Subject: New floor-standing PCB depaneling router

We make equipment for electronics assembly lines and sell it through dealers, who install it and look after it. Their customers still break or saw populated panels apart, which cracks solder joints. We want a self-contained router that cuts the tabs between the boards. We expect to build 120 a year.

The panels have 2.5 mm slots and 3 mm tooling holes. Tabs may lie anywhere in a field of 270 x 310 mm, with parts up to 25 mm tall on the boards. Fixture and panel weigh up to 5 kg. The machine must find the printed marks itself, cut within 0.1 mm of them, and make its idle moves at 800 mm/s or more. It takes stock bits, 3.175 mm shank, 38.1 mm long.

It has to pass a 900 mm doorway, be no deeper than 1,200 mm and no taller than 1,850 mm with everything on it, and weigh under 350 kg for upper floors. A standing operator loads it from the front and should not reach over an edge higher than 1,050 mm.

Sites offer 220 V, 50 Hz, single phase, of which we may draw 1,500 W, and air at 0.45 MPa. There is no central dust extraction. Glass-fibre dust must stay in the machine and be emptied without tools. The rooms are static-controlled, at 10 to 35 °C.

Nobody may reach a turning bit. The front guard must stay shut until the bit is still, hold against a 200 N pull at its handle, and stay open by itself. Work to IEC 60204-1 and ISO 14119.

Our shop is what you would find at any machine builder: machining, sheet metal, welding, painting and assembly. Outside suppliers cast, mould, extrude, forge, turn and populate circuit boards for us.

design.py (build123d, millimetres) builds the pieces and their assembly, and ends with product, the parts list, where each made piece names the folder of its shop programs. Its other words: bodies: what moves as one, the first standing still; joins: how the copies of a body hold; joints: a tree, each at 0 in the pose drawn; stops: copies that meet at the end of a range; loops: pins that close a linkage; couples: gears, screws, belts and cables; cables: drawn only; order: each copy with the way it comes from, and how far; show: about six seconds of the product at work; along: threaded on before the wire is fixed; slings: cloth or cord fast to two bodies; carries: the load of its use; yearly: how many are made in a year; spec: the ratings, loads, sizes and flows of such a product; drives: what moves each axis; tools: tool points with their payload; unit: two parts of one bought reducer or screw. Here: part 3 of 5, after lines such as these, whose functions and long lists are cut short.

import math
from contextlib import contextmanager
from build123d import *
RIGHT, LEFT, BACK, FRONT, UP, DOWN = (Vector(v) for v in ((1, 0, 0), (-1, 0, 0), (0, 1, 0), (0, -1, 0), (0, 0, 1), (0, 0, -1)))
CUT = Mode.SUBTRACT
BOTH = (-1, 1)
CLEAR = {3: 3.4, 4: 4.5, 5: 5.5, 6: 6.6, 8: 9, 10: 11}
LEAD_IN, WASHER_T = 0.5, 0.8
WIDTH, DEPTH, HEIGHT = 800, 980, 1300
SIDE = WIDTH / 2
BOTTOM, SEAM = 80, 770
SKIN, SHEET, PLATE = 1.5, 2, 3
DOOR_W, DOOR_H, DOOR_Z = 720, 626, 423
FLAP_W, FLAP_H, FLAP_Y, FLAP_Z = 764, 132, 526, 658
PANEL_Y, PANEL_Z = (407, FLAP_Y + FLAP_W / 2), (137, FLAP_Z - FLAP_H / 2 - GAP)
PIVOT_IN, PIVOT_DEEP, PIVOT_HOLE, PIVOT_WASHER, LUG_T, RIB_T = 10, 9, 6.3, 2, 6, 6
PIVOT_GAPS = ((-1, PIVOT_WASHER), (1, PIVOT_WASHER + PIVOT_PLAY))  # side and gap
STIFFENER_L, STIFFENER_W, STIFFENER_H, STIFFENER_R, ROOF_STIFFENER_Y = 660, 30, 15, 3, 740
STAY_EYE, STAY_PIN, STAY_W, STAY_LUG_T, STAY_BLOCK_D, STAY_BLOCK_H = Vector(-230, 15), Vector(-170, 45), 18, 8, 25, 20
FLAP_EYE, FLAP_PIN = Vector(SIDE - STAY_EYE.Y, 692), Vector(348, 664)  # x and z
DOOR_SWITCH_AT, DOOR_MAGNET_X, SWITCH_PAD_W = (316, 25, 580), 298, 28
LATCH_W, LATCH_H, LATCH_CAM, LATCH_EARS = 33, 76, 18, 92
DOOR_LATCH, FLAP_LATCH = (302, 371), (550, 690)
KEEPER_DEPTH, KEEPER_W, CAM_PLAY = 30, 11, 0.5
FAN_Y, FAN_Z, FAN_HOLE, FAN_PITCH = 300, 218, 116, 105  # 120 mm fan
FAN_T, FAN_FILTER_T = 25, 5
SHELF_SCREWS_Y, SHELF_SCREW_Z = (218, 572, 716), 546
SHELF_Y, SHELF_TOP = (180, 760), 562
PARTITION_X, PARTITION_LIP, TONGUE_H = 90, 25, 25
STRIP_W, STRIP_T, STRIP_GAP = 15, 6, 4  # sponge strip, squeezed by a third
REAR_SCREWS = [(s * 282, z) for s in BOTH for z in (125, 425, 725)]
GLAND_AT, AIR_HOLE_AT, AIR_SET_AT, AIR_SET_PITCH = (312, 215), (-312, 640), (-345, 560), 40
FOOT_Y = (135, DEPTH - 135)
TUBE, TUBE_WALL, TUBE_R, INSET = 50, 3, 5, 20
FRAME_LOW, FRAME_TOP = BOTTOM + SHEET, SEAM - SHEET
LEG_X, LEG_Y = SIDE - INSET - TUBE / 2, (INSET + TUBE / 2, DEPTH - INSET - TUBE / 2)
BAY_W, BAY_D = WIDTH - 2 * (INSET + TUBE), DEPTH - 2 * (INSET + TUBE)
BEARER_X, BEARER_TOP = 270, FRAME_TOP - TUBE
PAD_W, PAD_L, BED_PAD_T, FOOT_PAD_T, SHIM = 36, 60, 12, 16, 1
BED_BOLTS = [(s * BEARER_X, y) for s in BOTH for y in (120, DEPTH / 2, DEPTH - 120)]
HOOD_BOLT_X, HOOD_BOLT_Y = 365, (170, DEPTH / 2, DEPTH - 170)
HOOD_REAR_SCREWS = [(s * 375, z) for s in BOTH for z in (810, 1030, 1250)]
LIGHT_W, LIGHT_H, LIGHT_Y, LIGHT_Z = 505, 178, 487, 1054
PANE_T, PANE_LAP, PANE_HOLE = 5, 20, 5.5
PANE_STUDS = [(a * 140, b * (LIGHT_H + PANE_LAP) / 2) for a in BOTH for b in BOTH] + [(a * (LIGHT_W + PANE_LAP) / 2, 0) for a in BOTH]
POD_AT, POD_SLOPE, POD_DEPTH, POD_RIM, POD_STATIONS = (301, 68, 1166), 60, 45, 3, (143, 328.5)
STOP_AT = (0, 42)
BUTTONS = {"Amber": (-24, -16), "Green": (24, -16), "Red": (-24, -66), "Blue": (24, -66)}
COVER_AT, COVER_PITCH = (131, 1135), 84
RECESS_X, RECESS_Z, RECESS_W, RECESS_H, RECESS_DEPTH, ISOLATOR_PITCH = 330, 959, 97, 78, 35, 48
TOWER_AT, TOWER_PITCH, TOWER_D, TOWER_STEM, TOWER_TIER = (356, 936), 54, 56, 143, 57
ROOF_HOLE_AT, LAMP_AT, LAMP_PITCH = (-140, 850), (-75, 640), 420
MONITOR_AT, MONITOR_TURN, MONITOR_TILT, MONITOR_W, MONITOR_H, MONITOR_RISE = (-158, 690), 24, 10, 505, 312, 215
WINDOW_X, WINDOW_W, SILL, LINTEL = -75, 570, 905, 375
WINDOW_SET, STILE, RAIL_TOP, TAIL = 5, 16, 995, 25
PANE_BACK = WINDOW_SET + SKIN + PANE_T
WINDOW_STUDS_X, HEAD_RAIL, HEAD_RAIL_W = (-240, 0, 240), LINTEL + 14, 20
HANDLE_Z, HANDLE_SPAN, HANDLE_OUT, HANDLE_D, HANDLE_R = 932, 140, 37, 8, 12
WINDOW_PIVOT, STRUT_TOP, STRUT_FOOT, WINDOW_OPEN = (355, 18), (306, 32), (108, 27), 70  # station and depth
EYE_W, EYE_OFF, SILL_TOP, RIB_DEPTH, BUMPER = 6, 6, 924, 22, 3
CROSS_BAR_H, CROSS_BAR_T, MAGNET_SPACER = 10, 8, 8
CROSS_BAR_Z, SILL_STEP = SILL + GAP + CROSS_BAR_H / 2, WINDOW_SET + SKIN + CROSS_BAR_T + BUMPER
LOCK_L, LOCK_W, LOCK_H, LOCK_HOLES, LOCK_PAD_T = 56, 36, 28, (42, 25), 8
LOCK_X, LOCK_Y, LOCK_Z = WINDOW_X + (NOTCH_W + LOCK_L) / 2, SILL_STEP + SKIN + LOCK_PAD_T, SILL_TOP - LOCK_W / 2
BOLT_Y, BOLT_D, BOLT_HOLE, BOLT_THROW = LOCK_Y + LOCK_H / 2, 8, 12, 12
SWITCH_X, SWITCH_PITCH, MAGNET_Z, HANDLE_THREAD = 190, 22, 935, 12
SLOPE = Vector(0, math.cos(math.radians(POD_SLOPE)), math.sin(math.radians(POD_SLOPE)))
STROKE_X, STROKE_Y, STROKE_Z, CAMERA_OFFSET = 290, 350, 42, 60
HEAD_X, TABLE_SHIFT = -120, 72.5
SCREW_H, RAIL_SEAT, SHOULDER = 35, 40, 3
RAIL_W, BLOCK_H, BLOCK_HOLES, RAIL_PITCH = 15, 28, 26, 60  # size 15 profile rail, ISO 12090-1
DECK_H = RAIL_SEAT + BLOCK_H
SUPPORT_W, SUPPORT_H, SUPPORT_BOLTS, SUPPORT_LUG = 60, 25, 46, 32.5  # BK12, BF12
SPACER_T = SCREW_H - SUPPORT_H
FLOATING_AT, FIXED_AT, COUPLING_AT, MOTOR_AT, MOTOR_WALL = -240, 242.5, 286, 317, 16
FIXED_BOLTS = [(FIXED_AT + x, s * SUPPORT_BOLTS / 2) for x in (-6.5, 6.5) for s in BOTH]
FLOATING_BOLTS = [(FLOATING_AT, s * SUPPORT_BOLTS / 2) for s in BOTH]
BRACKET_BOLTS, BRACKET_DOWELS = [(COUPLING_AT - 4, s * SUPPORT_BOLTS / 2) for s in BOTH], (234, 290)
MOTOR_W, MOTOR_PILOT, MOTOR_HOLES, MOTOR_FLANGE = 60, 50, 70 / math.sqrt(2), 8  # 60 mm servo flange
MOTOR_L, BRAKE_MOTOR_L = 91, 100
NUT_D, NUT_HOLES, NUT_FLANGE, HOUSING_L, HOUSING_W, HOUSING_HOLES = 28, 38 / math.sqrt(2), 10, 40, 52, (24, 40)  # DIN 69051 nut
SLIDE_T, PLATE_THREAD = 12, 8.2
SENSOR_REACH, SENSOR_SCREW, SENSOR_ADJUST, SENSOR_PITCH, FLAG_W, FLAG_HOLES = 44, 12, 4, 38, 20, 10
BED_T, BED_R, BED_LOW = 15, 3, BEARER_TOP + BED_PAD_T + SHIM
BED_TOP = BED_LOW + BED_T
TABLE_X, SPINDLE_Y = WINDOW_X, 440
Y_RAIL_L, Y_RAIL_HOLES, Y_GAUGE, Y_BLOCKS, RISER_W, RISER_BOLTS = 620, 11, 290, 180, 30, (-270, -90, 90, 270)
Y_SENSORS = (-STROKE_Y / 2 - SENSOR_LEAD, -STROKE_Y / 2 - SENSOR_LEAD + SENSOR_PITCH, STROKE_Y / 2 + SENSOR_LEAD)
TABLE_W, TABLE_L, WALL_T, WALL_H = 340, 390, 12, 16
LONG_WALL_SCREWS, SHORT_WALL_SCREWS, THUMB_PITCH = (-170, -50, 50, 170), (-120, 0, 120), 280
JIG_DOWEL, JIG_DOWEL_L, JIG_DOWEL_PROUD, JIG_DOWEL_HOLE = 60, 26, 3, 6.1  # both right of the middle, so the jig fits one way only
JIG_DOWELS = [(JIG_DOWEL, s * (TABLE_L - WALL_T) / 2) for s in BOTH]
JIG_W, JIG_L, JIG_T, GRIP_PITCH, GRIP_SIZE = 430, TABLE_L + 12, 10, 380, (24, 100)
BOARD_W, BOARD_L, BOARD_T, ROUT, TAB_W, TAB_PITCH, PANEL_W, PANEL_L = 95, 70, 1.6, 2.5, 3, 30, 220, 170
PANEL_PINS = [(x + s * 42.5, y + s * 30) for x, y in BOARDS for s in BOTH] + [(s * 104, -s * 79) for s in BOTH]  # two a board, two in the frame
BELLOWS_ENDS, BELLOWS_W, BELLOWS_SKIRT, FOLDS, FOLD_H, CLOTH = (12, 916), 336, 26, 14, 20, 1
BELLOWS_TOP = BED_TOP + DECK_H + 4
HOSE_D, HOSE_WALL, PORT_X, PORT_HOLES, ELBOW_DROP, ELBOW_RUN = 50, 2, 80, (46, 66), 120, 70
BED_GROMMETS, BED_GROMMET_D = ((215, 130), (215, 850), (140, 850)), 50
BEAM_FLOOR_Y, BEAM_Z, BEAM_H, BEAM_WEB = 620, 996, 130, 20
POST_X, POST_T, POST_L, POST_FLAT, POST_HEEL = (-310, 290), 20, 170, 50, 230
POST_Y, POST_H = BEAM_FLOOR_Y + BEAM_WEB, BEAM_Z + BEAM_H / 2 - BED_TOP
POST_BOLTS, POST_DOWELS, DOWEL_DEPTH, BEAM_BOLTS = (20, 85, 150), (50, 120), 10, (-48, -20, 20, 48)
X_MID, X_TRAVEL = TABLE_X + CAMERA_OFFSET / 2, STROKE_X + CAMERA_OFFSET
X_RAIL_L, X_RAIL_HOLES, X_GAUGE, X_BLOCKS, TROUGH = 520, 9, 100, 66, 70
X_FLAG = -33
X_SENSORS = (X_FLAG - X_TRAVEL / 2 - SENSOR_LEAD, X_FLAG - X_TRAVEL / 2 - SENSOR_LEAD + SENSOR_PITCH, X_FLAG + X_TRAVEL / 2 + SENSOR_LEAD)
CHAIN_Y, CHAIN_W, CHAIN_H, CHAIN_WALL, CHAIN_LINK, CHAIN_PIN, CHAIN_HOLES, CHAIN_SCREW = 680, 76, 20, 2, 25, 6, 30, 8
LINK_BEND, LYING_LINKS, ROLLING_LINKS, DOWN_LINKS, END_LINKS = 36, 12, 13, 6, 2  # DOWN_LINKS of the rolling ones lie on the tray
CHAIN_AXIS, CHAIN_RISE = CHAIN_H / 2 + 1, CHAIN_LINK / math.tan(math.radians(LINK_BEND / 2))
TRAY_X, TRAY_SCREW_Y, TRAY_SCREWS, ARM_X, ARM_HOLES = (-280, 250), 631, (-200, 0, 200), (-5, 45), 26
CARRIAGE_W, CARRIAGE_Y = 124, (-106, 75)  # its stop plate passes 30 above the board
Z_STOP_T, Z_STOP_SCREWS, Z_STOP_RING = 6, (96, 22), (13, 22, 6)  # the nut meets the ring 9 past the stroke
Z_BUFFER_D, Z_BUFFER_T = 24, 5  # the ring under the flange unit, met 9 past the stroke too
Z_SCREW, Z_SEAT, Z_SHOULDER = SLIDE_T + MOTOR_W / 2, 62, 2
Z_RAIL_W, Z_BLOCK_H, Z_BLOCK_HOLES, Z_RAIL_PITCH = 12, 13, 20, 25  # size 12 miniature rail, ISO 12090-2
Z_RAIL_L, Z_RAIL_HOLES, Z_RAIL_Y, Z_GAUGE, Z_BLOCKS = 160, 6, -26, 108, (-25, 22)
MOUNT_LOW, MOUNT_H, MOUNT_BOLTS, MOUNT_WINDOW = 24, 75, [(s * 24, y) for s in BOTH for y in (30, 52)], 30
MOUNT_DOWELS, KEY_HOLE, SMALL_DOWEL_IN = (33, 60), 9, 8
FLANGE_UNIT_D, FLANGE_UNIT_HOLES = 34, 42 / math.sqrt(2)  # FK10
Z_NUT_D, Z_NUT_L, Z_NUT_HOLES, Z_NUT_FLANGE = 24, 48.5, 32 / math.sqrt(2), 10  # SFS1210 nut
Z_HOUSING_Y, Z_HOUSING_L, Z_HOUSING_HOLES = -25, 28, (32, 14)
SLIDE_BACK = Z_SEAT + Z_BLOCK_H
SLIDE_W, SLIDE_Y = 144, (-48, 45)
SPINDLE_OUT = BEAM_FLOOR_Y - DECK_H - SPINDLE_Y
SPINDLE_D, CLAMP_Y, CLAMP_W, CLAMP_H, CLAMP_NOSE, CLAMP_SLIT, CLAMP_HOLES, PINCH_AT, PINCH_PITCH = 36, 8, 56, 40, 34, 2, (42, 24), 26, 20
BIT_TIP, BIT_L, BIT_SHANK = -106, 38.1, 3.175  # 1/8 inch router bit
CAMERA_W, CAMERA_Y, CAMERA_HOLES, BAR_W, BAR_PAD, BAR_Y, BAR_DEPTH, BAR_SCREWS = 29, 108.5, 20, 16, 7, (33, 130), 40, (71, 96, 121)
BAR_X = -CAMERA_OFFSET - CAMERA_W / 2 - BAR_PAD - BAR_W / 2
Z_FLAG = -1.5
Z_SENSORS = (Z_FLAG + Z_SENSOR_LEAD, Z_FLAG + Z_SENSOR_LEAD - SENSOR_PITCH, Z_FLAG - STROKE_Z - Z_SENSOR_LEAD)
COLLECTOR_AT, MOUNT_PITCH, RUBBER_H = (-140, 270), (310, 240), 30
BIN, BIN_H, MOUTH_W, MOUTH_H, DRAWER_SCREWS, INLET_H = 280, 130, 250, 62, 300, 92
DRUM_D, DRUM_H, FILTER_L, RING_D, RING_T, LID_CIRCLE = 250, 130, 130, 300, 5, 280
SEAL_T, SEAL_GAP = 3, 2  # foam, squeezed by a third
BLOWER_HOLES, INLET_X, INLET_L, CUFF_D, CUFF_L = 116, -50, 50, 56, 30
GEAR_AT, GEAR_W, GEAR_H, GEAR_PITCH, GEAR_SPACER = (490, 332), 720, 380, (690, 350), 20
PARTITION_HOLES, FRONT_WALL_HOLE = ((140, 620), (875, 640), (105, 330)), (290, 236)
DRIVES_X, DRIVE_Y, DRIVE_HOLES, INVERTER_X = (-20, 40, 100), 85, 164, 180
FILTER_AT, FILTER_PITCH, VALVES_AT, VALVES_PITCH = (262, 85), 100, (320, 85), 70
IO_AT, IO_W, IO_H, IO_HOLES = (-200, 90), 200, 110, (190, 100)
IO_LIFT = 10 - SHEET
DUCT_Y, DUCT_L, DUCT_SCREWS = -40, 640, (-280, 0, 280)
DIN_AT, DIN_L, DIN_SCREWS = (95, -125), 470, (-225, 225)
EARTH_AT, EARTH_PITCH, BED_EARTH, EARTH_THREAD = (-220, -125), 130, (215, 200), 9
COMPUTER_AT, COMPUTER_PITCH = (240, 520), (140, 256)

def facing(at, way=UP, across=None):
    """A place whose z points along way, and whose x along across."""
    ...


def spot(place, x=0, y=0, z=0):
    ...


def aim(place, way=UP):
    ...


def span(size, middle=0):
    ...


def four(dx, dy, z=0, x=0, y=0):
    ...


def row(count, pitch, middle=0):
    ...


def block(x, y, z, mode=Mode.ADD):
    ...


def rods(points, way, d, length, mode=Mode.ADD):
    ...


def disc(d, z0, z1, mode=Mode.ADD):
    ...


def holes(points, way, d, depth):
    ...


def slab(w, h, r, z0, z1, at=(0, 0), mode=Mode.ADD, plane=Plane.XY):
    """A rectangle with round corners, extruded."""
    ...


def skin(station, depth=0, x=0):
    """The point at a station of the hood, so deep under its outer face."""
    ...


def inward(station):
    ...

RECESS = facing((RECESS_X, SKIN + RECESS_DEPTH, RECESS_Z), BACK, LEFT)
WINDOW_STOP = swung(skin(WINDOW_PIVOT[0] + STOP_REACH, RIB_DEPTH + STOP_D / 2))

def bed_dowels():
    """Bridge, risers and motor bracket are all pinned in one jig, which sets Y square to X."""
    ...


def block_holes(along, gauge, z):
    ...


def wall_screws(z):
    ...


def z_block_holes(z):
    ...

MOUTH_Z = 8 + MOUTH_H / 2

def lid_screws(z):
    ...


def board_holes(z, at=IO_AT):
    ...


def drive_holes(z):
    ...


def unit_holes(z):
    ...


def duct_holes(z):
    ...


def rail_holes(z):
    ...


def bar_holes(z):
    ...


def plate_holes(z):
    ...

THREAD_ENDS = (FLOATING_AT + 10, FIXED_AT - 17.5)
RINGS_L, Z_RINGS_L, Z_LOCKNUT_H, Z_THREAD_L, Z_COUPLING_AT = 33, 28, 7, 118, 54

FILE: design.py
def make_hose_clip():
    with BuildPart() as p:
        disc(CUFF_D + 1.6, 0, 9)
        rods([(CUFF_D / 2 + 4.5, -10, 4.5)], BACK, 9, 20)
        rods([(CUFF_D / 2 + 4.5, 10, 4.5)], BACK, 7, 6)
        disc(CUFF_D, 0, 9, CUT)
    return p.part


def make_drive(width, depth):
    with BuildPart() as p:
        block(span(width), span(DRIVE_HOLES + 12), (0, 4))
        slab(width, 150, 3, 4, depth)
        for y, length in ((-45, 44), (5, 30), (40, 18)):
            block(span(14), span(length, y), (depth, depth + 10))
        block(span(26), span(12, 63), (depth - 1, depth), CUT)
        holes([(0, y, 0) for y in span(DRIVE_HOLES)], UP, CLEAR[4], 4)
    return p.part


def make_footed_unit(width, pitch, depth):
    with BuildPart() as p:
        slab(width, pitch + 12, 3, 0, 4)
        slab(width, pitch - 14, 3, 4, depth)
        holes([(0, y, 0) for y in span(pitch)], UP, CLEAR[4], 4)
    return p.part


def make_top_hat_rail():  # IEC 60715, 35 x 7.5
    side = [(13.5, 0), (13.5, 6.5), (17.5, 6.5), (17.5, 7.5), (12.5, 7.5), (12.5, 1)]
    with BuildPart() as p:
        with BuildSketch(Plane.YZ):
            Polygon(*side, *[(-y, z) for y, z in side[::-1]], align=None)
        extrude(amount=DIN_L / 2, both=True)
        holes([(x, 0, 0) for x in DIN_SCREWS], UP, CLEAR[4], 1)
    return p.part


def make_rail_device(width, height, depth):
    with BuildPart() as p:
        block(span(width), span(height), (3, 0.7 * depth))
        block(span(width), span(height / 2), (3, depth))
        block(span(width), span(35), (6.5, 7.5), CUT)
        block(span(width), span(34), (3, 6.5), CUT)
        holes([(x, y, 0.7 * depth) for x in row(int(width // 10), 10) for y in span(0.75 * height)], DOWN, 5, 4)
    return p.part


def make_duct():
    with BuildPart() as p:
        block(span(DUCT_L), span(40), (0, 50))
        block(span(DUCT_L), span(37), (2, 50), CUT)
        with Locations(*[(x, 0, 30) for x in row(31, 20)]):
            Box(10, 40, 40, mode=CUT)
        holes([(x, 0, 0) for x in DUCT_SCREWS], UP, CLEAR[4], 2)
    return p.part


def make_computer():
    with BuildPart() as p:
        slab(180, COMPUTER_PITCH[1] + 16, 4, 0, 3)
        slab(200, COMPUTER_PITCH[1] - 20, 5, 3, 64)
        with Locations(*[(0, y, 64) for y in row(14, 15)]):
            Box(200, 9, 20, mode=CUT)
        with Locations(*[(100, y, 40) for y in row(5, 36)]):
            Box(8, 22, 9, mode=CUT)
        holes(four(*COMPUTER_PITCH), UP, CLEAR[4], 3)
    return p.part


# ---------------------------------------------------------------- places, joins and order of assembly

PLACES, BODIES, JOINS, ORDER = {}, {"frame": []}, [], []
BENCHES, CARRIER = [ORDER], ["frame"]
HERE = Location()


def place(piece, *places, body=None):
    """Adds copies of a piece to a body, and gives their names."""
    known = PLACES.setdefault(piece, [])
    names = [f"{piece}-{len(known) + k + 1}" for k in range(len(places))]
    known.extend(places)
    BODIES.setdefault(body or CARRIER[-1], []).extend(names)
    return names


def put(names, way, travel, **more):
    """A step of assembly. travel is a length along way, or that length and the further moves outward."""
    if not BENCHES[-1]:
        how = {}
    elif isinstance(travel, tuple):
        how = {"path": [[round(v, 6) for v in move] for move in (way * travel[0], *travel[1:])]}
    else:
        how = {"from": [round(v, 6) for v in way], "travel": travel}
    BENCHES[-1].append({"put": names, **how, **more})
    return names


def fit(piece, places, way=UP, travel=60, body=None):
    """Places copies and makes that the next step of assembly."""
    return put(place(piece, *(places if isinstance(places, list) else [places]), body=body), way, travel)


def fasten(piece, frame, points, way=UP, travel=30):
    """Screws, nuts or washers at points of a frame, with their z along way."""
    return fit(piece, [frame * facing(p, way) for p in points], aim(frame, way), travel)


def cap_screws(m, length, frame, points, way=UP):
    return fasten(f"Cap screw M{m}x{length}", frame, points, way, length + 4)


def join(how, names, others):
    """Joins each of names to the one other, or to its partner among several."""
    JOINS.extend([a, b, how] for a, b in zip(names, others * len(names) if len(others) == 1 else others))
    return names


def clinch_nuts(sheet, frame, points, way):
    join("press", fasten("Clinch nut M4", frame, points, way, 5), sheet)


def studs(length, sheet, places):
    join("press", fit(f"Stud M4x{length}", places, aim(places[0], DOWN), length + 3), sheet)


def grommet(d, wall, at, way):
    join("snap", fasten(f"Grommet {d}", HERE, at, way), wall)


@contextmanager
def aside(name, way, travel, **more):
    """What is fitted inside is built on a bench, and goes in as one."""
    BENCHES.append([])
    yield
    steps = BENCHES.pop()
    BENCHES[-1].append({"group": name, "steps": steps})
    put(["@" + name], way, travel, **more)


@contextmanager
def clinched(piece, at, way=UP, travel=60):
    """A sheet gets its nuts and studs on the press, before it is welded, coated or fitted."""
    with aside(f"clinched {piece.lower()}", way, travel):
        sheet = fit(piece, at)
        if piece in EARTH_STUDS:
            studs(12, sheet, [EARTH_STUDS[piece]])
        yield sheet


def bond(piece, travel=20):
    """A ring terminal on a sheet's earth stud, where the paint is masked off."""
    at = EARTH_STUDS[piece]
    for part, z in (("Earth lug", SKIN), ("Toothed washer", SKIN + 1), ("Lock nut M4", SKIN + 1.5)):
        fit(part, at * Pos(0, 0, z), aim(at), travel)


@contextmanager
def riding(body):
    CARRIER.append(body)
    yield
    CARRIER.pop()


DOOR = facing((0, 0, DOOR_Z), FRONT, RIGHT)
FLAP = facing((SIDE, FLAP_Y, FLAP_Z), RIGHT, BACK)
DOOR_LOCK = DOOR * Pos(DOOR_LATCH[0], DOOR_LATCH[1] - DOOR_Z)
FLAP_LOCK = FLAP * Pos(FLAP_LATCH[0] - FLAP_Y, FLAP_LATCH[1] - FLAP_Z) * Rot(0, 0, 90)
DOOR_PIVOTS = [facing((PIVOT_IN - DOOR_W / 2, PIVOT_DEEP, DOOR_Z + s * (DOOR_H / 2 + gap)), UP * s, RIGHT * s) for s, gap in PIVOT_GAPS]
FLAP_PIVOTS = [facing((SIDE - PIVOT_DEEP, FLAP_Y + s * (FLAP_W / 2 + gap), FLAP_Z - FLAP_H / 2 + PIVOT_IN), BACK * s) for s, gap in PIVOT_GAPS]
WINDOW_PIVOTS = [facing(skin(*WINDOW_PIVOT, WINDOW_X + s * (WINDOW_W / 2 + gap)), RIGHT * s) for s, gap in PIVOT_GAPS]
STAY_SEATS = [end + UP * (FRAME_LOW + TUBE + STAY_BLOCK_H) for end in (STAY_EYE, STAY_PIN)]
STAY_WAY = (STAY_PIN - STAY_EYE).normalized()
FLAP_SEATS = [facing((end.X, DEPTH - INSET - TUBE - STAY_BLOCK_H, end.Y), FRONT, UP) for end in (FLAP_EYE, FLAP_PIN)]
FLAP_STAY_WAY = (FLAP_SEATS[1].position - FLAP_SEATS[0].position).normalized()
DOOR_SWITCH = facing(DOOR_SWITCH_AT, FRONT, UP)
DOOR_MAGNET = facing((DOOR_MAGNET_X, SKIN + LUG_T, DOOR_SWITCH_AT[2]), BACK, UP)
GUARD_LOCK = facing((LOCK_X, LOCK_Y, LOCK_Z), BACK, RIGHT)
BOLT = facing((LOCK_X - LOCK_L / 2, BOLT_Y, LOCK_Z), RIGHT)
RIB_FACE = WINDOW_X + WINDOW_W / 2 - RIB_T
STRUT_ENDS = [skin(*end, RIB_FACE - EYE_OFF - EYE_W / 2 - 0.15) for end in (STRUT_TOP, STRUT_FOOT)]
STRUT_WAY = (STRUT_ENDS[1] - STRUT_ENDS[0]).normalized()
POD = facing(POD_AT, RIGHT.cross(SLOPE), RIGHT)
Y_AXIS = facing((TABLE_X, SPINDLE_Y, BED_TOP), UP, BACK)
X_AXIS = facing((X_MID, BEAM_FLOOR_Y, BEAM_Z), FRONT, RIGHT)
SHAFT = facing((0, 0, SCREW_H), RIGHT, FRONT)
TABLE = Pos(TABLE_X, SPINDLE_Y + TABLE_SHIFT, BED_TOP + DECK_H)
JIG = TABLE * Pos(0, 0, SLIDE_T + WALL_H)
TABLE_ENDS = span(TABLE_L, TABLE.position.Y)
ELBOW = TABLE * Pos(PORT_X, 0, -PLATE - ELBOW_DROP)
HEAD = X_AXIS * Pos(HEAD_X - X_MID, 0, DECK_H)
MOUNT = Pos(spot(HEAD, 0, MOUNT_LOW, Z_SCREW))
SLIDE = HEAD * Pos(0, 0, SLIDE_BACK)
SPINDLE = Pos(spot(HEAD, 0, CLAMP_Y, SPINDLE_OUT))
CAMERA = Pos(spot(HEAD, -CAMERA_OFFSET, CAMERA_Y, SPINDLE_OUT))
TOOL_POINT = spot(HEAD, 0, BIT_TIP, SPINDLE_OUT)
BEAM_TOP = BEAM_Z + BEAM_H / 2
CHAIN_FIXED = Pos(TRAY_X[1], CHAIN_Y, BEAM_TOP + SHEET)
CHAIN_MOVING = Pos(HEAD_X + ARM_X[1], CHAIN_Y, BEAM_TOP + SHEET + CHAIN_RISE)
COLLECTOR = Pos(*COLLECTOR_AT, FRAME_LOW + TUBE + RUBBER_H + PLATE)
LID = COLLECTOR * Pos(0, 0, BIN_H + DRUM_H + RING_T + SEAL_GAP)
HOSE_MOUTHS = spot(ELBOW, 0, ELBOW_RUN, 0), spot(COLLECTOR, INLET_X - COLLECTOR_AT[0], BIN / 2 + SKIN + INLET_L, INLET_H)
GEAR = facing((PARTITION_X + SKIN + GEAR_SPACER + SHEET, *GEAR_AT), RIGHT, BACK)
MONITOR = Pos(*MONITOR_AT, HEIGHT) * Rot(0, 0, MONITOR_TURN)
BED_LUG = facing((*BED_EARTH, BED_TOP), UP, FRONT)
EARTH_STUDS = {  # z along the stud, x toward its wire
    "Partition": facing((PARTITION_X, 105, 200), RIGHT, UP),
    "Door": facing((-300, 11, DOOR_Z + DOOR_H / 2), DOWN, LEFT),
    "Flap": facing((SIDE - 11, FLAP_Y - FLAP_W / 2, FLAP_Z), BACK, DOWN),
    "Panel tongue": facing((SIDE - 16, 470, PANEL_Z[0] + TONGUE_H - SKIN), UP, FRONT),
    "Rear panel": facing((190, DEPTH + SKIN, 450), FRONT, DOWN),
    "Right cheek": facing((SIDE - 25, 250, SEAM), UP, FRONT),
    "Hood back": facing((250, DEPTH + SKIN, 840), FRONT, DOWN),
    "Dust housing": COLLECTOR * facing((BIN / 2 - 20, 20 - BIN / 2, BIN_H - SKIN), UP, RIGHT),
}
RAIL_DEVICES = {"Power supply": [-90], "Safety relay": [-40], "Guard relay": [-5], "Standstill monitor": [20], "Contactor": [60, 110, 160],
                "Terminal block": [220], "Breaker": [272], "Inlet terminals": [303]}

def weld_cabinet():
    """MIG fillets on the tubes, stitch welds on the sheets."""
    low, high = FRAME_LOW + TUBE / 2, FRAME_TOP - TUBE / 2
    legs = fit("Leg", [facing((s * LEG_X, y, (low + high) / 2), UP, LEFT * s) for s in BOTH for y in LEG_Y])
    sides, crosses = [], []

    def weld_ring(piece, z, way):
        sides.append(fit(piece, [facing((s * LEG_X, DEPTH / 2, z), BACK * s, LEFT * s) for s in BOTH], way))
        crosses.append(fit("Cross tube", [facing((0, y, z), RIGHT, -way) for y in LEG_Y], way))
        join("weld", sides[-1] * 2, legs[::2] + legs[1::2])
        join("weld", crosses[-1] * 2, legs)

    weld_ring("Lower side tube", low, DOWN)
    floor_tubes = fit("Floor tube", [facing((0, y, low), RIGHT, BACK) for y in span(MOUNT_PITCH[1], COLLECTOR_AT[1])], DOWN)
    with clinched("Partition", Pos(PARTITION_X, 0, 0), UP, 720) as partition:
        studs(30, partition, [facing((PARTITION_X, y, z), RIGHT) for y, z, _ in four(*GEAR_PITCH, 0, *GEAR_AT)])
    weld_ring("Upper side tube", high, UP)
    bearers = fit("Bearer", [facing((s * BEARER_X, DEPTH / 2, BEARER_TOP - TUBE / 2), BACK, DOWN) for s in BOTH], FRONT, DEPTH)
    for k in (0, 1):
        join("weld", floor_tubes, [sides[0][k]])
        join("weld", bearers, [crosses[1][k]])
    join("weld", fit("Bed pad", [Pos(x, y, BEARER_TOP) for x, y in BED_BOLTS]), sorted(bearers * 3))
    feet = [(s * LEG_X, y, FRAME_LOW - FOOT_PAD_T) for s in BOTH for y in FOOT_Y]
    join("weld", fit("Foot pad", [Pos(p) for p in feet], DOWN), sorted(sides[0] * 2))
    join("weld", fit("Pivot lug", DOOR_PIVOTS, FRONT), legs[:1])
    join("weld", fit("Stay block", Pos(STAY_SEATS[1])), crosses[0][:1])
    join("weld", fit("Stay block", FLAP_SEATS[1], FRONT), legs[3:])
    join("weld", fit("Switch pad", DOOR_SWITCH, FRONT), legs[2:3])
    for lock, reach, tube in ((DOOR_LOCK, BAY_W / 2 - DOOR_LATCH[0], legs[2]), (FLAP_LOCK, BEARER_TOP - FLAP_LATCH[1], sides[1][1])):
        join("weld", fit("Keeper", lock * Pos(reach, LATCH_CAM, -KEEPER_DEPTH - PLATE) * Rot(0, 0, 180), aim(lock)), [tube])
    floor = fit("Floor", Pos(0, DEPTH / 2, BOTTOM), DOWN)
    join("weld", sides[0] + crosses[0], floor)
    join("weld", crosses[0][:1] + crosses[1][:1] + floor, partition)
    join("crimp", fasten("Rivet nut M6", HERE, [(s * HOOD_BOLT_X, y, FRAME_TOP) for y in HOOD_BOLT_Y for s in BOTH]), sides[1] * 3)
    join("crimp", fasten("Rivet nut M6", COLLECTOR, four(*MOUNT_PITCH, -PLATE - RUBBER_H)), floor_tubes * 2)
    deck = fit("Deck", Pos(0, DEPTH / 2, FRAME_TOP))
    join("weld", sides[1] + crosses[1] + legs, deck)
    join("weld", fit("Bellows bracket", [Pos(TABLE_X, y, SEAM) for y in (BELLOWS_ENDS[0] - SHEET, BELLOWS_ENDS[1])]), deck)
    with clinched("Shelf", Pos(0, 0, SHELF_TOP), RIGHT, 340) as shelf:
        clinch_nuts(shelf, HERE, [(SIDE - SKIN - SHEET, y, SHELF_SCREW_Z) for y in SHELF_SCREWS_Y], LEFT)
        clinch_nuts(shelf, HERE, four(*COMPUTER_PITCH, SHELF_TOP - SHEET, *COMPUTER_AT), DOWN)
    join("weld", shelf, partition)
    posts = fit("Flap post", [Pos(SIDE, spot(pivot, z=LUG_T / 2).Y, 0) for pivot in FLAP_PIVOTS], RIGHT)
    join("weld", [sides[0][1], sides[1][1]], posts[:1])
    join("weld", posts[1:], legs[3:])
    with clinched("Right skin", HERE, RIGHT, 160) as right:
        clinch_nuts(right, HERE, [(x, DEPTH - SKIN, z) for x, z in REAR_SCREWS if x > 0], FRONT)
    with clinched("Left skin", HERE, LEFT, 160) as left:
        air_screws = [(x, AIR_SET_AT[1]) for x in span(AIR_SET_PITCH, AIR_SET_AT[0])]
        clinch_nuts(left, HERE, [(x, DEPTH - SKIN, z) for x, z in REAR_SCREWS + air_screws if x < 0], FRONT)
    front = fit("Front skin", HERE, FRONT, 120)
    join("weld", posts, right)
    join("weld", right + left + front, floor)
    join("weld", right + left + front, deck)
    bond("Partition", 150)
    grommet(16, partition, [(PARTITION_X, y, z) for y, z in PARTITION_HOLES], LEFT)
    grommet(16, partition, [(FRONT_WALL_HOLE[0], INSET + TUBE, FRONT_WALL_HOLE[1])], FRONT)
    join("glue", fit("Rear seal", facing((PARTITION_X + PARTITION_LIP / 2, DEPTH - (STRIP_GAP + STRIP_T) / 2, (low + high) / 2), BACK, RIGHT), BACK), partition)
    grommet(16, left, [(AIR_HOLE_AT[0], DEPTH, AIR_HOLE_AT[1])], BACK)
    for k, (x, y, z) in enumerate(feet):
        with aside(f"foot {k + 1}", DOWN, 70):
            fit("Levelling foot", Pos(x, y, 0))
            fit("Nut M16", Pos(x, y, z - 14.8), UP, 80)


def fit_on_pad(piece, at):
    fit(piece, at, aim(at))
    cap_screws(4, 10, at, [(x, 0, 5) for x in span(SWITCH_PITCH)])


def fit_electrics():
    fan = facing((SIDE, FAN_Y, FAN_Z), RIGHT, BACK)
    inner = -SKIN - FAN_T - FAN_FILTER_T
    fit("Fan", fan * Pos(0, 0, -SKIN - FAN_T), LEFT, 150)
    fit("Fan filter", fan * Pos(0, 0, inner), LEFT, 150)
    fit("Fan guard", fan, RIGHT)
    fasten("Button screw M4x40", fan, four(FAN_PITCH, FAN_PITCH, 1.6), UP, 40)
    fasten("Lock nut M4", fan, four(FAN_PITCH, FAN_PITCH, inner), DOWN, 150)
    fit_on_pad("Door switch", DOOR_SWITCH)
    fasten("Spacer", GEAR, four(*GEAR_PITCH, -SHEET - GEAR_SPACER))
    with aside("electrical plate", RIGHT, (12, BACK * 900)):
        plate, out = fit("Electrical plate", GEAR), aim(GEAR)
        clinch_nuts(plate, GEAR, plate_holes(-SHEET), DOWN)
        join("press", fit("Standoff M3x10", [GEAR * Pos(p) for p in board_holes(-SHEET)], -out), plate)
        fit("Interface board", GEAR * Pos(*IO_AT, IO_LIFT), out)
        cap_screws(3, 8, GEAR, board_holes(IO_LIFT + BOARD_T))
        fit("Servo drive", [GEAR * Pos(x, DRIVE_Y) for x in DRIVES_X], out)
        fit("Spindle drive", GEAR * Pos(INVERTER_X, DRIVE_Y), out)
        fit("Line filter", GEAR * Pos(*FILTER_AT), out)
        fit("Air valves", GEAR * Pos(*VALVES_AT), out)
        fasten("Button screw M4x8", GEAR, drive_holes(4) + unit_holes(4))
        fit("Wire duct", GEAR * Pos(0, DUCT_Y), out)
        rail = fit("Top hat rail", GEAR * Pos(*DIN_AT), out)
        fasten("Button screw M4x8", GEAR, duct_holes(2) + rail_holes(1))
        fit("Earth bar", GEAR * Pos(*EARTH_AT) * Rot(0, 0, 90), out)
        fasten("Toothed washer", GEAR, bar_holes(4))
        cap_screws(4, 10, GEAR, bar_holes(4.5))
        for piece, places in RAIL_DEVICES.items():
            join("snap", fit(piece, [GEAR * Pos(x, DIN_AT[1]) for x in places], out), rail)
    fasten("Lock nut M4", GEAR, four(*GEAR_PITCH))
    fit("Computer", Pos(*COMPUTER_AT, SHELF_TOP), UP, (34, RIGHT * 300))
    fasten("Button screw M4x8", HERE, four(*COMPUTER_PITCH, SHELF_TOP + 3, *COMPUTER_AT), UP, 12)
    fasten("Mains gland", HERE, [(GLAND_AT[0], DEPTH, GLAND_AT[1])], BACK)
    fasten("Gland nut", HERE, [(GLAND_AT[0], DEPTH - SKIN, GLAND_AT[1])], FRONT)
    air = facing((AIR_SET_AT[0], DEPTH, AIR_SET_AT[1]), BACK, LEFT)
    fit("Air set", air, BACK)
    fasten("Button screw M4x8", air, [(x, 0, 3) for x in span(AIR_SET_PITCH)])


def fit_collector():
    fasten("Rubber mount", COLLECTOR, four(*MOUNT_PITCH, -PLATE - RUBBER_H))
    front = COLLECTOR * facing((0, -BIN / 2, 0), FRONT, RIGHT)
    with aside("collector", UP, (14, FRONT * 480)):
        base = fit("Collector base", COLLECTOR * Pos(0, 0, -PLATE))
        with clinched("Dust housing", COLLECTOR * Pos(0, 0, BIN_H)) as housing:
            join("weld", housing, base)
        ends = fit("Housing front", front, FRONT) + fit("Housing back", COLLECTOR * facing((0, BIN / 2, 0), BACK, LEFT), BACK)
        join("weld", ends, housing)
        join("weld", ends, base)
        join("weld", fit("Inlet tube", COLLECTOR * facing((INLET_X - COLLECTOR_AT[0], BIN / 2 + SKIN, INLET_H), FRONT), BACK), ends[1:])
        drum = join("weld", fit("Drum", COLLECTOR * Pos(0, 0, BIN_H)), housing)
        join("weld", fit("Drum ring", COLLECTOR * Pos(0, 0, BIN_H + DRUM_H)), drum)
        fit("Lid seal", LID * Pos(0, 0, -SEAL_GAP))
        bond("Dust housing")
    fasten("Lock nut M6", COLLECTOR, four(*MOUNT_PITCH), UP, 150)
    with aside("blower head", UP, (FILTER_L + 2, FRONT * 480)):  # it lifts out by the door for a new filter
        fit("Filter cartridge", LID)
        fit("Drum lid", LID)
        fit("Blower", LID * Pos(0, 0, PLATE))
        cap_screws(4, 12, LID, four(BLOWER_HOLES, BLOWER_HOLES, PLATE + 3))
    fasten("Short thumb screw", LID, lid_screws(PLATE))
    face = front * Pos(0, MOUTH_Z, RING_T + SEAL_GAP)
    with aside("dust box", FRONT, 450):
        plate = fit("Dust box front", face)
        join("weld", fit("Dust box", face * facing((0, -MOUTH_H / 2, 2 - BIN / 2), FRONT, LEFT), BACK), plate)
        join("glue", fit("Dust box seal", face * Pos(0, 0, -SEAL_T), BACK, 300), plate)
        fit("Handle", face * Pos(0, 0, PLATE), FRONT)
        cap_screws(4, 12, face, [(x, 0, 0) for x in span(HANDLE_SPAN)], DOWN)
    fasten("Short thumb screw", face, [(x, 0, PLATE) for x in span(DRAWER_SCREWS)])


def fit_bed():
    fasten("Bed shim", HERE, [(x, y, BED_LOW - SHIM) for x, y in BED_BOLTS])
    with aside("bed", UP, 120):
        bed = fit("Bed", Pos(0, DEPTH / 2, BED_LOW))
        dowels = [Vector(p) + DOWN * DOWEL_DEPTH for p in bed_dowels()]
        for piece, points in (("Dowel 8x24", dowels[:-2]), ("Dowel 8x18", dowels[-2:])):
            join("press", fasten(piece, Pos(0, DEPTH / 2, BED_LOW), points), bed)
        fit("Post", [facing((x, POST_Y, BED_TOP), RIGHT, BACK) for x in POST_X])
        cap_screws(8, 30, HERE, [(x, POST_Y + y, BED_LOW) for x in POST_X for y in POST_BOLTS], DOWN)
        fit("Riser", [Y_AXIS * Rot(0, 0, turn) * Pos(0, Y_GAUGE / 2) for turn in (0, 180)])
        cap_screws(6, 25, Y_AXIS, [(u, v, -BED_T) for u in RISER_BOLTS for v in span(Y_GAUGE)], DOWN)
        grommet(BED_GROMMET_D, bed, [(x, y, BED_TOP) for x, y in BED_GROMMETS], UP)
        join("glue", fit("Bed seal", Pos(0, DEPTH / 2, BED_LOW), DOWN), bed)
        join("glue", fit("Partition seal", Pos(PARTITION_X, DEPTH / 2, BED_LOW - STRIP_T), DOWN), bed)
    fasten("Washer M10", HERE, [(x, y, BED_TOP) for x, y in BED_BOLTS])
    cap_screws(10, 30, HERE, [(x, y, BED_TOP + 2) for x, y in BED_BOLTS])
    fit("Earth lug", BED_LUG)
    fit("Toothed washer", BED_LUG * Pos(0, 0, 1))
    fit("Button screw M4x8", BED_LUG * Pos(0, 0, 1.5))


def fit_screw_axis(axis, base, at, body, count, gauge, blocks):
    """Rails, ball screw and motor of X or Y, with the slide at the given distance from mid-stroke.

    The motor bracket is dowelled. Nut housing and bearing blocks float on their screws, so that the ball screw itself lines them up.
    """
    up, on, shaft, rotor = aim(base), aim(base, RIGHT), base * SHAFT, f"{axis} screw"
    start, end = THREAD_ENDS
    fit(f"{axis} rail", [base * Pos(0, y, RAIL_SEAT) for y in span(gauge)], up)
    cap_screws(4, 16, base, [(x, y, RAIL_SEAT + 9.7) for y in span(gauge) for x in row(count, RAIL_PITCH)])
    for x in span(blocks, at):
        fit("Guide block", [base * Pos(x, y, RAIL_SEAT) for y in span(gauge)], on, (350 - x, up * 100), body)
    fit("Motor bracket", base, up)
    cap_screws(6, 20, base, [(x, y, SPACER_T) for x, y in BRACKET_BOLTS])
    fit("Support spacer", base * Pos(FLOATING_AT, 0, 0), up)
    with aside(rotor, up, 90), riding(rotor):
        nut = shaft * Pos(0, 0, at - HOUSING_L / 2)
        screw = put(place("Ball screw", shaft) + place("Ball nut", nut, body=body), up, 0)[:1]
        fit("Nut housing", base * Pos(at, 0, SCREW_H), on, 420, body)
        with riding(body):
            cap_screws(5, 20, nut, four(NUT_HOLES, NUT_HOLES, -NUT_FLANGE), DOWN)
        join("press", fit("Buffer", shaft * Pos(0, 0, start + 2), -on) + fit("Buffer", shaft * Pos(0, 0, end - 8), on, 90), screw)
        put(place("Fixed support", base * Pos(FIXED_AT, 0, SPACER_T), body="frame") + place("Fixed support rings", shaft * Pos(0, 0, end)), on, 80)
        fit("Locknut M12", shaft * Pos(0, 0, end + RINGS_L), on)
        ring = join("press", place("Floating support ring", shaft * Pos(0, 0, start - 12)), screw)  # k5 journal
        put(place("Floating support", base * Pos(FLOATING_AT, 0, SPACER_T), body="frame") + ring, -on, 40)
        join("snap", fit("Circlip", shaft * Pos(0, 0, start - 13), -on, 10), screw)
    cap_screws(6, 55, base, [(x, y, SPACER_T + SUPPORT_LUG) for x, y in FIXED_BOLTS + FLOATING_BOLTS])
    coupling = join("clamp", fit("Coupling", shaft * Pos(0, 0, COUPLING_AT), on, 60, rotor), screw)
    motor = shaft * Pos(0, 0, MOTOR_AT)
    put(place("Servo motor", motor) + join("clamp", place("Servo rotor", motor, body=rotor), coupling), on, 40)
    fasten("Cap screw M5x16", motor, four(MOTOR_HOLES, MOTOR_HOLES, MOTOR_FLANGE), UP, MOTOR_L + 15)


def fit_sensors(flag, sensors, body):
    """Home and two limits, and the steel flag that passes over them."""
    fit("Axis sensor", sensors, aim(flag), 20)
    fit("Cap screw M3x12", [s * Pos(SENSOR_SCREW, 0, 7.5) for s in sensors], aim(flag), 35)
    with riding(body):
        fit("Flag", flag, aim(flag), 20)
        cap_screws(3, 8, flag, [(0, y, PLATE) for y in span(FLAG_HOLES)])


def fit_table():
    """The left rail is pressed to its shoulder; the right one is tightened as its blocks are clocked from the left."""
    fit_screw_axis("Y", Y_AXIS, TABLE_SHIFT, "table", Y_RAIL_HOLES, Y_GAUGE, Y_BLOCKS)
    with riding("table"):
        with aside("table", UP, 220):
            table = fit("Table", TABLE)
            with aside("suction elbow", DOWN, 30):  # TIG
                port = fit("Port flange", TABLE * Pos(PORT_X, 0, 0))
                drop = join("weld", fit("Drop tube", ELBOW * facing((0, 0, 0), DOWN, FRONT), DOWN), port)
                join("weld", fit("Outlet tube", ELBOW * facing((0, 0, 0), FRONT, DOWN), BACK), drop)
            cap_screws(4, 10, TABLE, four(*PORT_HOLES, -PLATE, PORT_X), DOWN)
        cap_screws(4, 12, TABLE, block_holes(Y_GAUGE, Y_BLOCKS, SLIDE_T - 4.5))
        cap_screws(5, 16, TABLE, four(*HOUSING_HOLES[::-1], SLIDE_T - 5.5))
        fit("Long wall", [TABLE * Pos(x, 0, SLIDE_T) * Rot(0, 0, 90) for x in span(TABLE_W - WALL_T)])
        join("press", fasten("Dowel 6x26", JIG, [(x, y, JIG_DOWEL_PROUD - JIG_DOWEL_L) for x, y in JIG_DOWELS]), table)
        walls = fit("Short wall", [TABLE * Pos(0, y, SLIDE_T) for y in span(TABLE_L - WALL_T)])
        cap_screws(4, 16, TABLE, wall_screws(SLIDE_T + WALL_H - 7))
        fasten("Jig rest", TABLE, [(0, 0, SLIDE_T)])
    level, side = DECK_H + SLIDE_T / 2, (Y_GAUGE + RISER_W) / 2
    fit_sensors(Y_AXIS * facing((TABLE_SHIFT, TABLE_W / 2, level), BACK, DOWN), [Y_AXIS * facing((u, side, level - SENSOR_REACH), BACK, DOWN) for u in Y_SENSORS], "table")
    # The end frames of the bellows are stuck on with hook-and-loop tape, and peel off for greasing.
    for k, (piece, y) in enumerate((("Front bellows", BELLOWS_ENDS[0]), ("Rear bellows", TABLE_ENDS[1]))):
        bellows = fit(piece, Pos(TABLE_X, y, BELLOWS_TOP), UP, 80, "table")
        join("glue", [f"Bellows bracket-{k + 1}", walls[k]], bellows)


def fit_jig():
    with aside("jig", UP, 60):
        jig = fit("Jig", JIG)
        join("press", fit("Jig pin", [JIG * Pos(x, y, JIG_T) for x, y in PANEL_PINS], DOWN, 20), jig)
    fasten("Thumb screw", JIG, four(TABLE_W - WALL_T, THUMB_PITCH, JIG_T))
    join("rests", fit("Board panel", JIG * Pos(0, 0, JIG_T)), jig)


def fit_hose():
    """Each end of the dust hose is pushed over its tube and clipped."""
    # The cuffs are moulded on the hose, which stands among the cables
    for mouth, tube, body in zip(HOSE_MOUTHS, ("Outlet tube-1", "Inlet tube-1"), ("table", "frame")):
        end = facing(mouth, FRONT, LEFT)
        cuff = join("press", fit("Hose cuff", end, BACK, (60, DOWN * 40), body), [tube])
        join("clamp", fit("Hose clip", end * Pos(0, 0, CUFF_L / 2), BACK, (60, DOWN * 40), body), cuff)


def link_bends(x=0):
    """The bend at the pin of each rolling link, with the carriage so far from where it is drawn."""
    first = DOWN_LINKS - 1 - x / (2 * CHAIN_LINK)
    headings = [min(max(LINK_BEND * (k - first), 0), 180) for k in range(ROLLING_LINKS)]
    return [b - a for a, b in zip([0, *headings], headings)]


def chain_links():
    """The body and the place of each link, from the fixed bracket to the moving one."""
    bodies = ["frame"] * LYING_LINKS + [f"link {k + 1}" for k in range(ROLLING_LINKS)] + ["carriage"] * END_LINKS
    at = CHAIN_FIXED * Pos(0, 0, CHAIN_AXIS)
    for body, bend in zip(bodies, [0] * LYING_LINKS + link_bends() + [0] * END_LINKS):
        at = at * Pos(-CHAIN_LINK, 0, 0) * Rot(0, bend, 0)
        yield body, at


LINKS = list(chain_links())
ROLLING = LINKS[LYING_LINKS:-END_LINKS]


def fit_bridge():
    join("press", fasten("Dowel 8x24", HERE, [(x, POST_Y + 12, BEAM_Z) for x in POST_X], FRONT), ["Post-1", "Post-2"])
    with aside("beam", FRONT, 60):
        beam = fit("Beam", X_AXIS)
        join("press", fasten("Dowel 8x18", X_AXIS, [(x, 0, -DOWEL_DEPTH) for x in BRACKET_DOWELS], UP, 60), beam)
    cap_screws(8, 25, X_AXIS, [(x - X_MID, y, -9) for x in POST_X for y in BEAM_BOLTS])
    fit_screw_axis("X", X_AXIS, HEAD_X - X_MID, "carriage", X_RAIL_HOLES, X_GAUGE, X_BLOCKS)
    with riding("carriage"):
        fit("Carriage", HEAD, FRONT)
        fasten("Cap screw M4x12", HEAD, block_holes(X_BLOCKS, X_GAUGE, SLIDE_T - 4.5), UP, 75)
        cap_screws(5, 16, HEAD, four(*HOUSING_HOLES, SLIDE_T - 5.5))
    sensors = [X_AXIS * facing((u, BEAM_H / 2, DECK_H + SLIDE_T / 2 - SENSOR_REACH), BACK, DOWN) for u in X_SENSORS]
    fit_sensors(HEAD * facing((X_FLAG, CARRIAGE_Y[1], SLIDE_T / 2), BACK, DOWN), sensors, "carriage")
    chain_holes = [Vector(-CHAIN_SCREW, y) for y in span(CHAIN_HOLES)]
    with clinched("Chain tray", Pos(0, 0, BEAM_TOP)) as sheet:
        clinch_nuts(sheet, CHAIN_FIXED * Pos(0, 0, -SHEET), chain_holes, DOWN)
    cap_screws(4, 12, HERE, [(x, TRAY_SCREW_Y, BEAM_TOP + SHEET) for x in TRAY_SCREWS])
    with riding("carriage"):
        foot = Pos(spot(HEAD, sum(ARM_X) / 2, CARRIAGE_Y[1], SLIDE_T / 2))
        with clinched("Chain arm", foot) as sheet:
            clinch_nuts(sheet, CHAIN_MOVING * Pos(0, 0, -PLATE), chain_holes, DOWN)
        cap_screws(4, 10, foot, [(x, 0, PLATE) for x in span(ARM_HOLES)])
    runs = (("Drag chain", CHAIN_FIXED, LINKS[:LYING_LINKS]), ("Drag chain end", CHAIN_MOVING, LINKS[::-1][:END_LINKS]))
    for piece, end, straight in runs:
        with riding(straight[0][0]):
            last = fit(piece, end, UP, 30)
            fasten("Button screw M4x8", end * Pos(0, 0, CHAIN_WALL), chain_holes)
            for _, at in straight:
                last = join("snap", fit("Chain link", at, LEFT, 30), last)
    for body, at in ROLLING:  # the cheeks of each link are sprung open over the pins of the last
        ORDER.append({"put": place("Chain link", at, body=body), "in_place": "opened"})


def fit_z_axis():
    shaft, nut, motor = MOUNT * Pos(0, 0, -10), Pos(spot(HEAD, 0, Z_HOUSING_Y - Z_HOUSING_L / 2, Z_SCREW)), MOUNT * Pos(0, 0, MOUNT_H)
    fit("Z rail", [HEAD * Pos(x, Z_RAIL_Y, Z_SEAT) * Rot(0, 0, 90) for x in span(Z_GAUGE)], FRONT)
    cap_screws(3, 10, HEAD, [(x, y, Z_SEAT + 3.5) for x in span(Z_GAUGE) for y in row(Z_RAIL_HOLES, Z_RAIL_PITCH, Z_RAIL_Y)])
    fit("Z block", [HEAD * Pos(x, y, Z_SEAT) * Rot(0, 0, 90) for x in span(Z_GAUGE) for y in Z_BLOCKS], UP, 140, "slide")
    join("press", fasten("Dowel 6x16", HEAD, [(0, y, SLIDE_T - SMALL_DOWEL_IN) for y in MOUNT_DOWELS], UP, 70), ["Carriage-1"])
    with aside("Z unit", FRONT, 90):
        fit("Z motor mount", MOUNT)
        put(place("Flange unit", MOUNT) + place("Flange unit rings", shaft, body="Z screw"), DOWN, 30)
        cap_screws(4, 12, MOUNT, four(FLANGE_UNIT_HOLES, FLANGE_UNIT_HOLES, -5.5), DOWN)
        with aside("Z screw", DOWN, 60), riding("Z screw"):
            screw = put(place("Z ball screw", shaft) + place("Z ball nut", nut, body="slide"), UP, 0)[:1]
            with riding("slide"):
                fit("Z nut housing", nut, UP, 110)
                cap_screws(4, 16, nut, four(Z_NUT_HOLES, Z_NUT_HOLES, -Z_NUT_FLANGE), DOWN)
            join("press", fit("Z buffer", shaft * Pos(0, 0, -Z_BUFFER_T - 0.5), UP), screw)
        fit("Locknut M10", shaft * Pos(0, 0, Z_RINGS_L), UP, 70, "Z screw")
        coupling = join("clamp", fit("Z coupling", shaft * Pos(0, 0, Z_COUPLING_AT), body="Z screw"), screw)
        put(place("Z servo motor", motor) + join("clamp", place("Z servo rotor", motor, body="Z screw"), coupling), UP, 40)
        cap_screws(5, 16, motor, four(MOTOR_HOLES, MOTOR_HOLES, MOTOR_FLANGE))
    cap_screws(5, 60, HEAD, [(x, y, SLIDE_T + MOTOR_W - 10) for x, y in MOUNT_BOLTS])
    foot = Pos(spot(HEAD, 0, CARRIAGE_Y[0], Z_SEAT / 2)) * Rot(180, 0, 0)
    with aside("Z stop", DOWN, (8, FRONT * 120)):
        plate = fit("Z stop plate", foot)
        join("glue", fit("Z stop ring", Pos(spot(HEAD, 0, CARRIAGE_Y[0], Z_SCREW))), plate)
    fasten("Sunk screw M5x16", foot, four(*Z_STOP_SCREWS, Z_STOP_T), UP, 20)
    with riding("slide"):
        with aside("Z slide", FRONT, 60):
            slide = fit("Z slide", SLIDE)
            join("press", fasten("Dowel 6x16", SLIDE, [(x, CLAMP_Y, SLIDE_T - SMALL_DOWEL_IN) for x in span(CLAMP_HOLES[0])]), slide)
            fit("Spindle clamp", SPINDLE, FRONT)
            cap_screws(5, 16, SLIDE, four(*CLAMP_HOLES, 5.5, y=CLAMP_Y), DOWN)
        cap_screws(3, 10, SLIDE, z_block_holes(SLIDE_T - 5))
        cap_screws(4, 16, SLIDE, four(*Z_HOUSING_HOLES, SLIDE_T - 4.5, y=Z_HOUSING_Y))
    sensors = [SLIDE * facing((CARRIAGE_W / 2, y, SLIDE_T / 2 - SENSOR_REACH), RIGHT, DOWN) for y in Z_SENSORS]
    fit_sensors(SLIDE * facing((SLIDE_W / 2, Z_FLAG, SLIDE_T / 2), RIGHT, DOWN), sensors, "slide")


def fit_tools():
    shaft = place("Spindle shaft", SPINDLE, body="spindle")
    put(join("clamp", place("Spindle motor", SPINDLE), ["Spindle clamp-1"]) + shaft, UP, 110)
    cap_screws(5, 30, SPINDLE, [(CLAMP_W / 2 - 10, -PINCH_AT, z) for z in span(PINCH_PITCH)], RIGHT)
    join("clamp", fit("Router bit", Pos(TOOL_POINT), DOWN, 22, "spindle"), shaft)
    fit("Ioniser", SLIDE * Pos(Z_GAUGE / 2, 0, SLIDE_T), RIGHT)
    cap_screws(4, 30, SLIDE, [(Z_GAUGE / 2, y, SLIDE_T + 23) for y in Z_BLOCKS])
    with aside("camera", FRONT, 70):
        fit("Camera bar", SLIDE * Pos(BAR_X, 0, SLIDE_T))
        fit("Camera", CAMERA, RIGHT)
        cap_screws(3, 20, CAMERA, [(-BAR_W - CAMERA_W / 2, y, 0) for y in span(CAMERA_HOLES)], LEFT)
        lens = fit("Lens", CAMERA, DOWN)
        join("clamp", fit("Ring light", CAMERA, DOWN), lens)
    cap_screws(4, 40, SLIDE, [(BAR_X, y, SLIDE_T + BAR_DEPTH - 7) for y in BAR_SCREWS])


def fit_pivots(pivots, washer_way, travel, screw="Pivot screw"):
    """A shoulder screw through the leaf into each lug. The washers are picked after coating, from 0.5 to 4 thick, to leave the end play."""
    fit("Pivot washer", [p * Pos(0, 0, -gap) for p, (_, gap) in zip(pivots, PIVOT_GAPS)], washer_way, 70)
    for pivot in pivots:
        fit(screw, pivot * Rot(180, 0, 0), aim(pivot, DOWN), travel)


def pane_studs(outside):
    """z of outside points into the hood."""
    return [outside * Pos(x, y) for x, y in PANE_STUDS]


def pane_nuts(places, travel):
    """Run up snug only, so that the acrylic can slide as it warms."""
    for piece, z in (("Nylon washer", SKIN + PANE_T), ("Lock nut M4", SKIN + PANE_T + WASHER_T)):
        fit(piece, [p * Pos(0, 0, z) for p in places], aim(places[0]), travel)


def glaze(outside):
    fit("Flat pane", outside * Pos(0, 0, SKIN), aim(outside))
    pane_nuts(pane_studs(outside), 60)


def switch_studs(y, z):
    return [facing((x, y, z), BACK) for x in span(SWITCH_PITCH, WINDOW_X + SWITCH_X)]


def fit_switch(piece, y, z):
    fit(piece, facing((WINDOW_X + SWITCH_X, y, z), BACK, RIGHT), BACK, 20)
    fit("Lock nut M4", switch_studs(y + 5, z), BACK, 15)

def build_window():
    """TIG, ground flush and polished before it is glazed."""
    lower = [facing((WINDOW_X + x, WINDOW_SET, MAGNET_Z), BACK) for x in WINDOW_STUDS_X]
    upper = [facing(skin(HEAD_RAIL, WINDOW_SET, WINDOW_X + x), inward(HEAD_RAIL), RIGHT) for x in WINDOW_STUDS_X]
    with clinched("Window rail", Pos(WINDOW_X, 0, 0)) as rail:
        studs(15, rail, lower)
        studs(25, rail, switch_studs(WINDOW_SET, MAGNET_Z))
    bar = join("weld", fit("Window bar", facing((WINDOW_X, WINDOW_SET + SKIN + CROSS_BAR_T / 2, CROSS_BAR_Z), RIGHT, UP), BACK), rail)
    join("weld", fit("Lock tongue", facing((WINDOW_X, BOLT_Y, LOCK_Z), RIGHT, BACK), BACK), bar)
    head = fit("Window head", upper[1])
    for s in BOTH:
        stile = fit("Window stile", Pos(WINDOW_X + s * (WINDOW_W - STILE) / 2, 0, 0), RIGHT * s)
        rib = fit("Window rib", Pos(WINDOW_X + (s * (WINDOW_W - RIB_T) - RIB_T) / 2, 0, 0), BACK)
        join("weld", rail + head + rib, stile)
        join("weld", bar, rib)
    fit("Handle", facing((WINDOW_X, WINDOW_SET, HANDLE_Z), FRONT, RIGHT), FRONT)
    feet = [Vector(x, WINDOW_SET + SKIN, HANDLE_Z) for x in span(HANDLE_SPAN, WINDOW_X)]
    fasten("Washer M4", HERE, feet, BACK)
    cap_screws(4, 12, Pos(0, WASHER_T, 0), feet, BACK)
    fit("Curved pane", Pos(WINDOW_X, 0, 0), BACK)
    pane_nuts(lower, 15)
    fit("Button screw M4x14", [p * Rot(180, 0, 0) for p in upper], -inward(HEAD_RAIL), 20)
    pane_nuts(upper, 15)
    fit("Magnet spacer", switch_studs(PANE_BACK, MAGNET_Z), BACK, 25)
    fit_switch("Switch magnet", PANE_BACK + MAGNET_SPACER, MAGNET_Z)
    fasten("Short strut pin", HERE, [skin(*STRUT_FOOT, RIB_FACE)], LEFT)


def build_hood():
    """TIG, ground flush."""
    out, recess = aim(POD), RECESS * Rot(0, 180, 0)
    lamp, tower = facing((*LAMP_AT, HEIGHT), DOWN, RIGHT), Pos(*TOWER_AT, HEIGHT)
    lights = [facing((s * SIDE, LIGHT_Y, LIGHT_Z), LEFT * s, BACK) for s in BOTH]
    with clinched("Hood shell", HERE) as shell:
        studs(12, shell, [lamp * Pos(x, 0) for x in span(LAMP_PITCH)])
        clinch_nuts(shell, tower, four(TOWER_PITCH, TOWER_PITCH, -SKIN), DOWN)
    with clinched("Sill", Pos(WINDOW_X, 0, 0), BACK) as sill:
        studs(15, sill, switch_studs(SILL_STEP, SILL_TOP - 7))
    inside = fit("Isolator box", RECESS, BACK) + fit("Button pod", POD, out)
    inside += fit("Stiffener", facing((0, ROOF_STIFFENER_Y, HEIGHT - SKIN - STIFFENER_H / 2), RIGHT, BACK), DOWN)
    for piece, pivot in zip(("Pivot plate", "Hinge plate"), WINDOW_PIVOTS):
        inside += fit(piece, Pos(spot(pivot, z=LUG_T / 2).X - LUG_T / 2, 0, 0), DOWN)
    join("weld", sill + inside, shell)
    join("weld", fit("Lock pad", GUARD_LOCK, BACK), sill)
    for piece, s, light in zip(("Left cheek", "Right cheek"), BOTH, lights):
        with clinched(piece, Pos(s * SIDE, 0, 0), RIGHT * s) as sheet:
            clinch_nuts(sheet, HERE, [(x, DEPTH - SKIN, z) for x, z in HOOD_REAR_SCREWS if x * s > 0], FRONT)
            studs(15, sheet, pane_studs(light))
        join("weld", sheet, shell)
    for light in lights:
        glaze(light)
    bond("Right cheek")

    face = POD * Pos(0, 0, SKIN)
    fit("Button plate", POD, out)
    for colour, at in BUTTONS.items():
        put(place(f"{colour} button", face * Pos(*at)) + place(f"{colour} button lens", face * Pos(*at)), out, 60)
    put(place("Stop switch", face * Pos(*STOP_AT)) + place("Stop mushroom", face * Pos(*STOP_AT)), out, 60)
    fasten("Ring nut", POD, [(x, y, -SKIN) for x, y in (STOP_AT, *BUTTONS.values())], DOWN, 50)
    cover = facing((SIDE - SKIN, *COVER_AT), LEFT, -SLOPE)
    with aside("button cover", LEFT, (20, BACK * 300, LEFT * 60, BACK * 700)):
        clinch_nuts(fit("Button cover", cover), cover, [(x, 0, SKIN) for x in row(3, COVER_PITCH)], UP)
    fasten("Button screw M4x8", cover, [(x, 0, -SKIN) for x in row(3, COVER_PITCH)], DOWN)
    fit("Isolator", recess, BACK, (60, LEFT * 20, DOWN * 260))
    fit("Isolator plate", recess * Pos(0, 0, SKIN), FRONT)
    fasten("Button screw M4x12", recess, four(ISOLATOR_PITCH, ISOLATOR_PITCH, SKIN + 4))
    fit("Isolator knob", recess * Pos(0, 0, SKIN), FRONT)

    join("glue", fit("Window pad", [facing((x, SILL_STEP, CROSS_BAR_Z), BACK) for x in span(WINDOW_W - 70, WINDOW_X)], FRONT), sill)
    fit_switch("Window switch", SILL_STEP + SKIN, SILL_TOP - 7)
    with aside("window", FRONT, 400, turn={"at": list(skin(*WINDOW_PIVOT)), "axis": list(LEFT), "angle": WINDOW_OPEN}), riding("window"):
        build_window()
    fit_pivots(WINDOW_PIVOTS, DOWN, 20, "Window pivot screw")
    for piece in ("Window buffer", "Window pivot screw"):
        fasten(piece, HERE, [WINDOW_STOP + RIGHT * WINDOW_PIVOTS[1].position.X], LEFT)
    put(place("Guard lock", GUARD_LOCK) + place("Guard bolt", BOLT, body="bolt"), RIGHT, (9, BACK * 100))
    cap_screws(4, 30, GUARD_LOCK, four(*LOCK_HOLES, LOCK_H - 4.5))
    pin = skin(*STRUT_TOP, WINDOW_PIVOTS[1].position.X)
    fasten("Long strut pin", HERE, [pin], LEFT)
    fasten("Lock nut M8", HERE, [pin + RIGHT * LUG_T], RIGHT, (14, DOWN * 60))
    put(place("Gas spring tube", facing(STRUT_ENDS[0], STRUT_WAY, RIGHT), body="strut tube")
        + place("Gas spring rod", facing(STRUT_ENDS[1], -STRUT_WAY, RIGHT), body="strut rod"), LEFT, 20)
    for end, body in zip(STRUT_ENDS, ("frame", "window")):
        fit("E clip", facing(end + LEFT * (EYE_W / 2 + 0.175), LEFT, FRONT), BACK, 15, body)

    fit("Work lamp", lamp * Pos(0, 0, SKIN), DOWN)
    fasten("Lock nut M4", lamp, [(x, 0, SKIN + 3) for x in span(LAMP_PITCH)])
    grommet(16, shell, [tower.position], UP)
    tiers = ("Green tier", "Amber tier", "Red tier", "Tower cap")
    put(place("Tower stem", tower) + [place(tier, tower * Pos(0, 0, TOWER_STEM + k * TOWER_TIER))[0] for k, tier in enumerate(tiers)], UP, 30)
    fasten("Button screw M4x12", tower, four(TOWER_PITCH, TOWER_PITCH, 6), UP, 14)
    grommet(40, shell, [(*ROOF_HOLE_AT, HEIGHT)], UP)


def stiffen_door(door):
    level = STAY_SEATS[0].Z - STAY_LUG_T - STIFFENER_W / 2
    tube = fit("Stiffener", facing((0, SKIN + STIFFENER_H / 2, level), RIGHT, UP), BACK)
    lug = join("weld", fit("Stay lug", Pos(STAY_SEATS[0]), BACK), tube)
    join("weld", tube + lug, door)
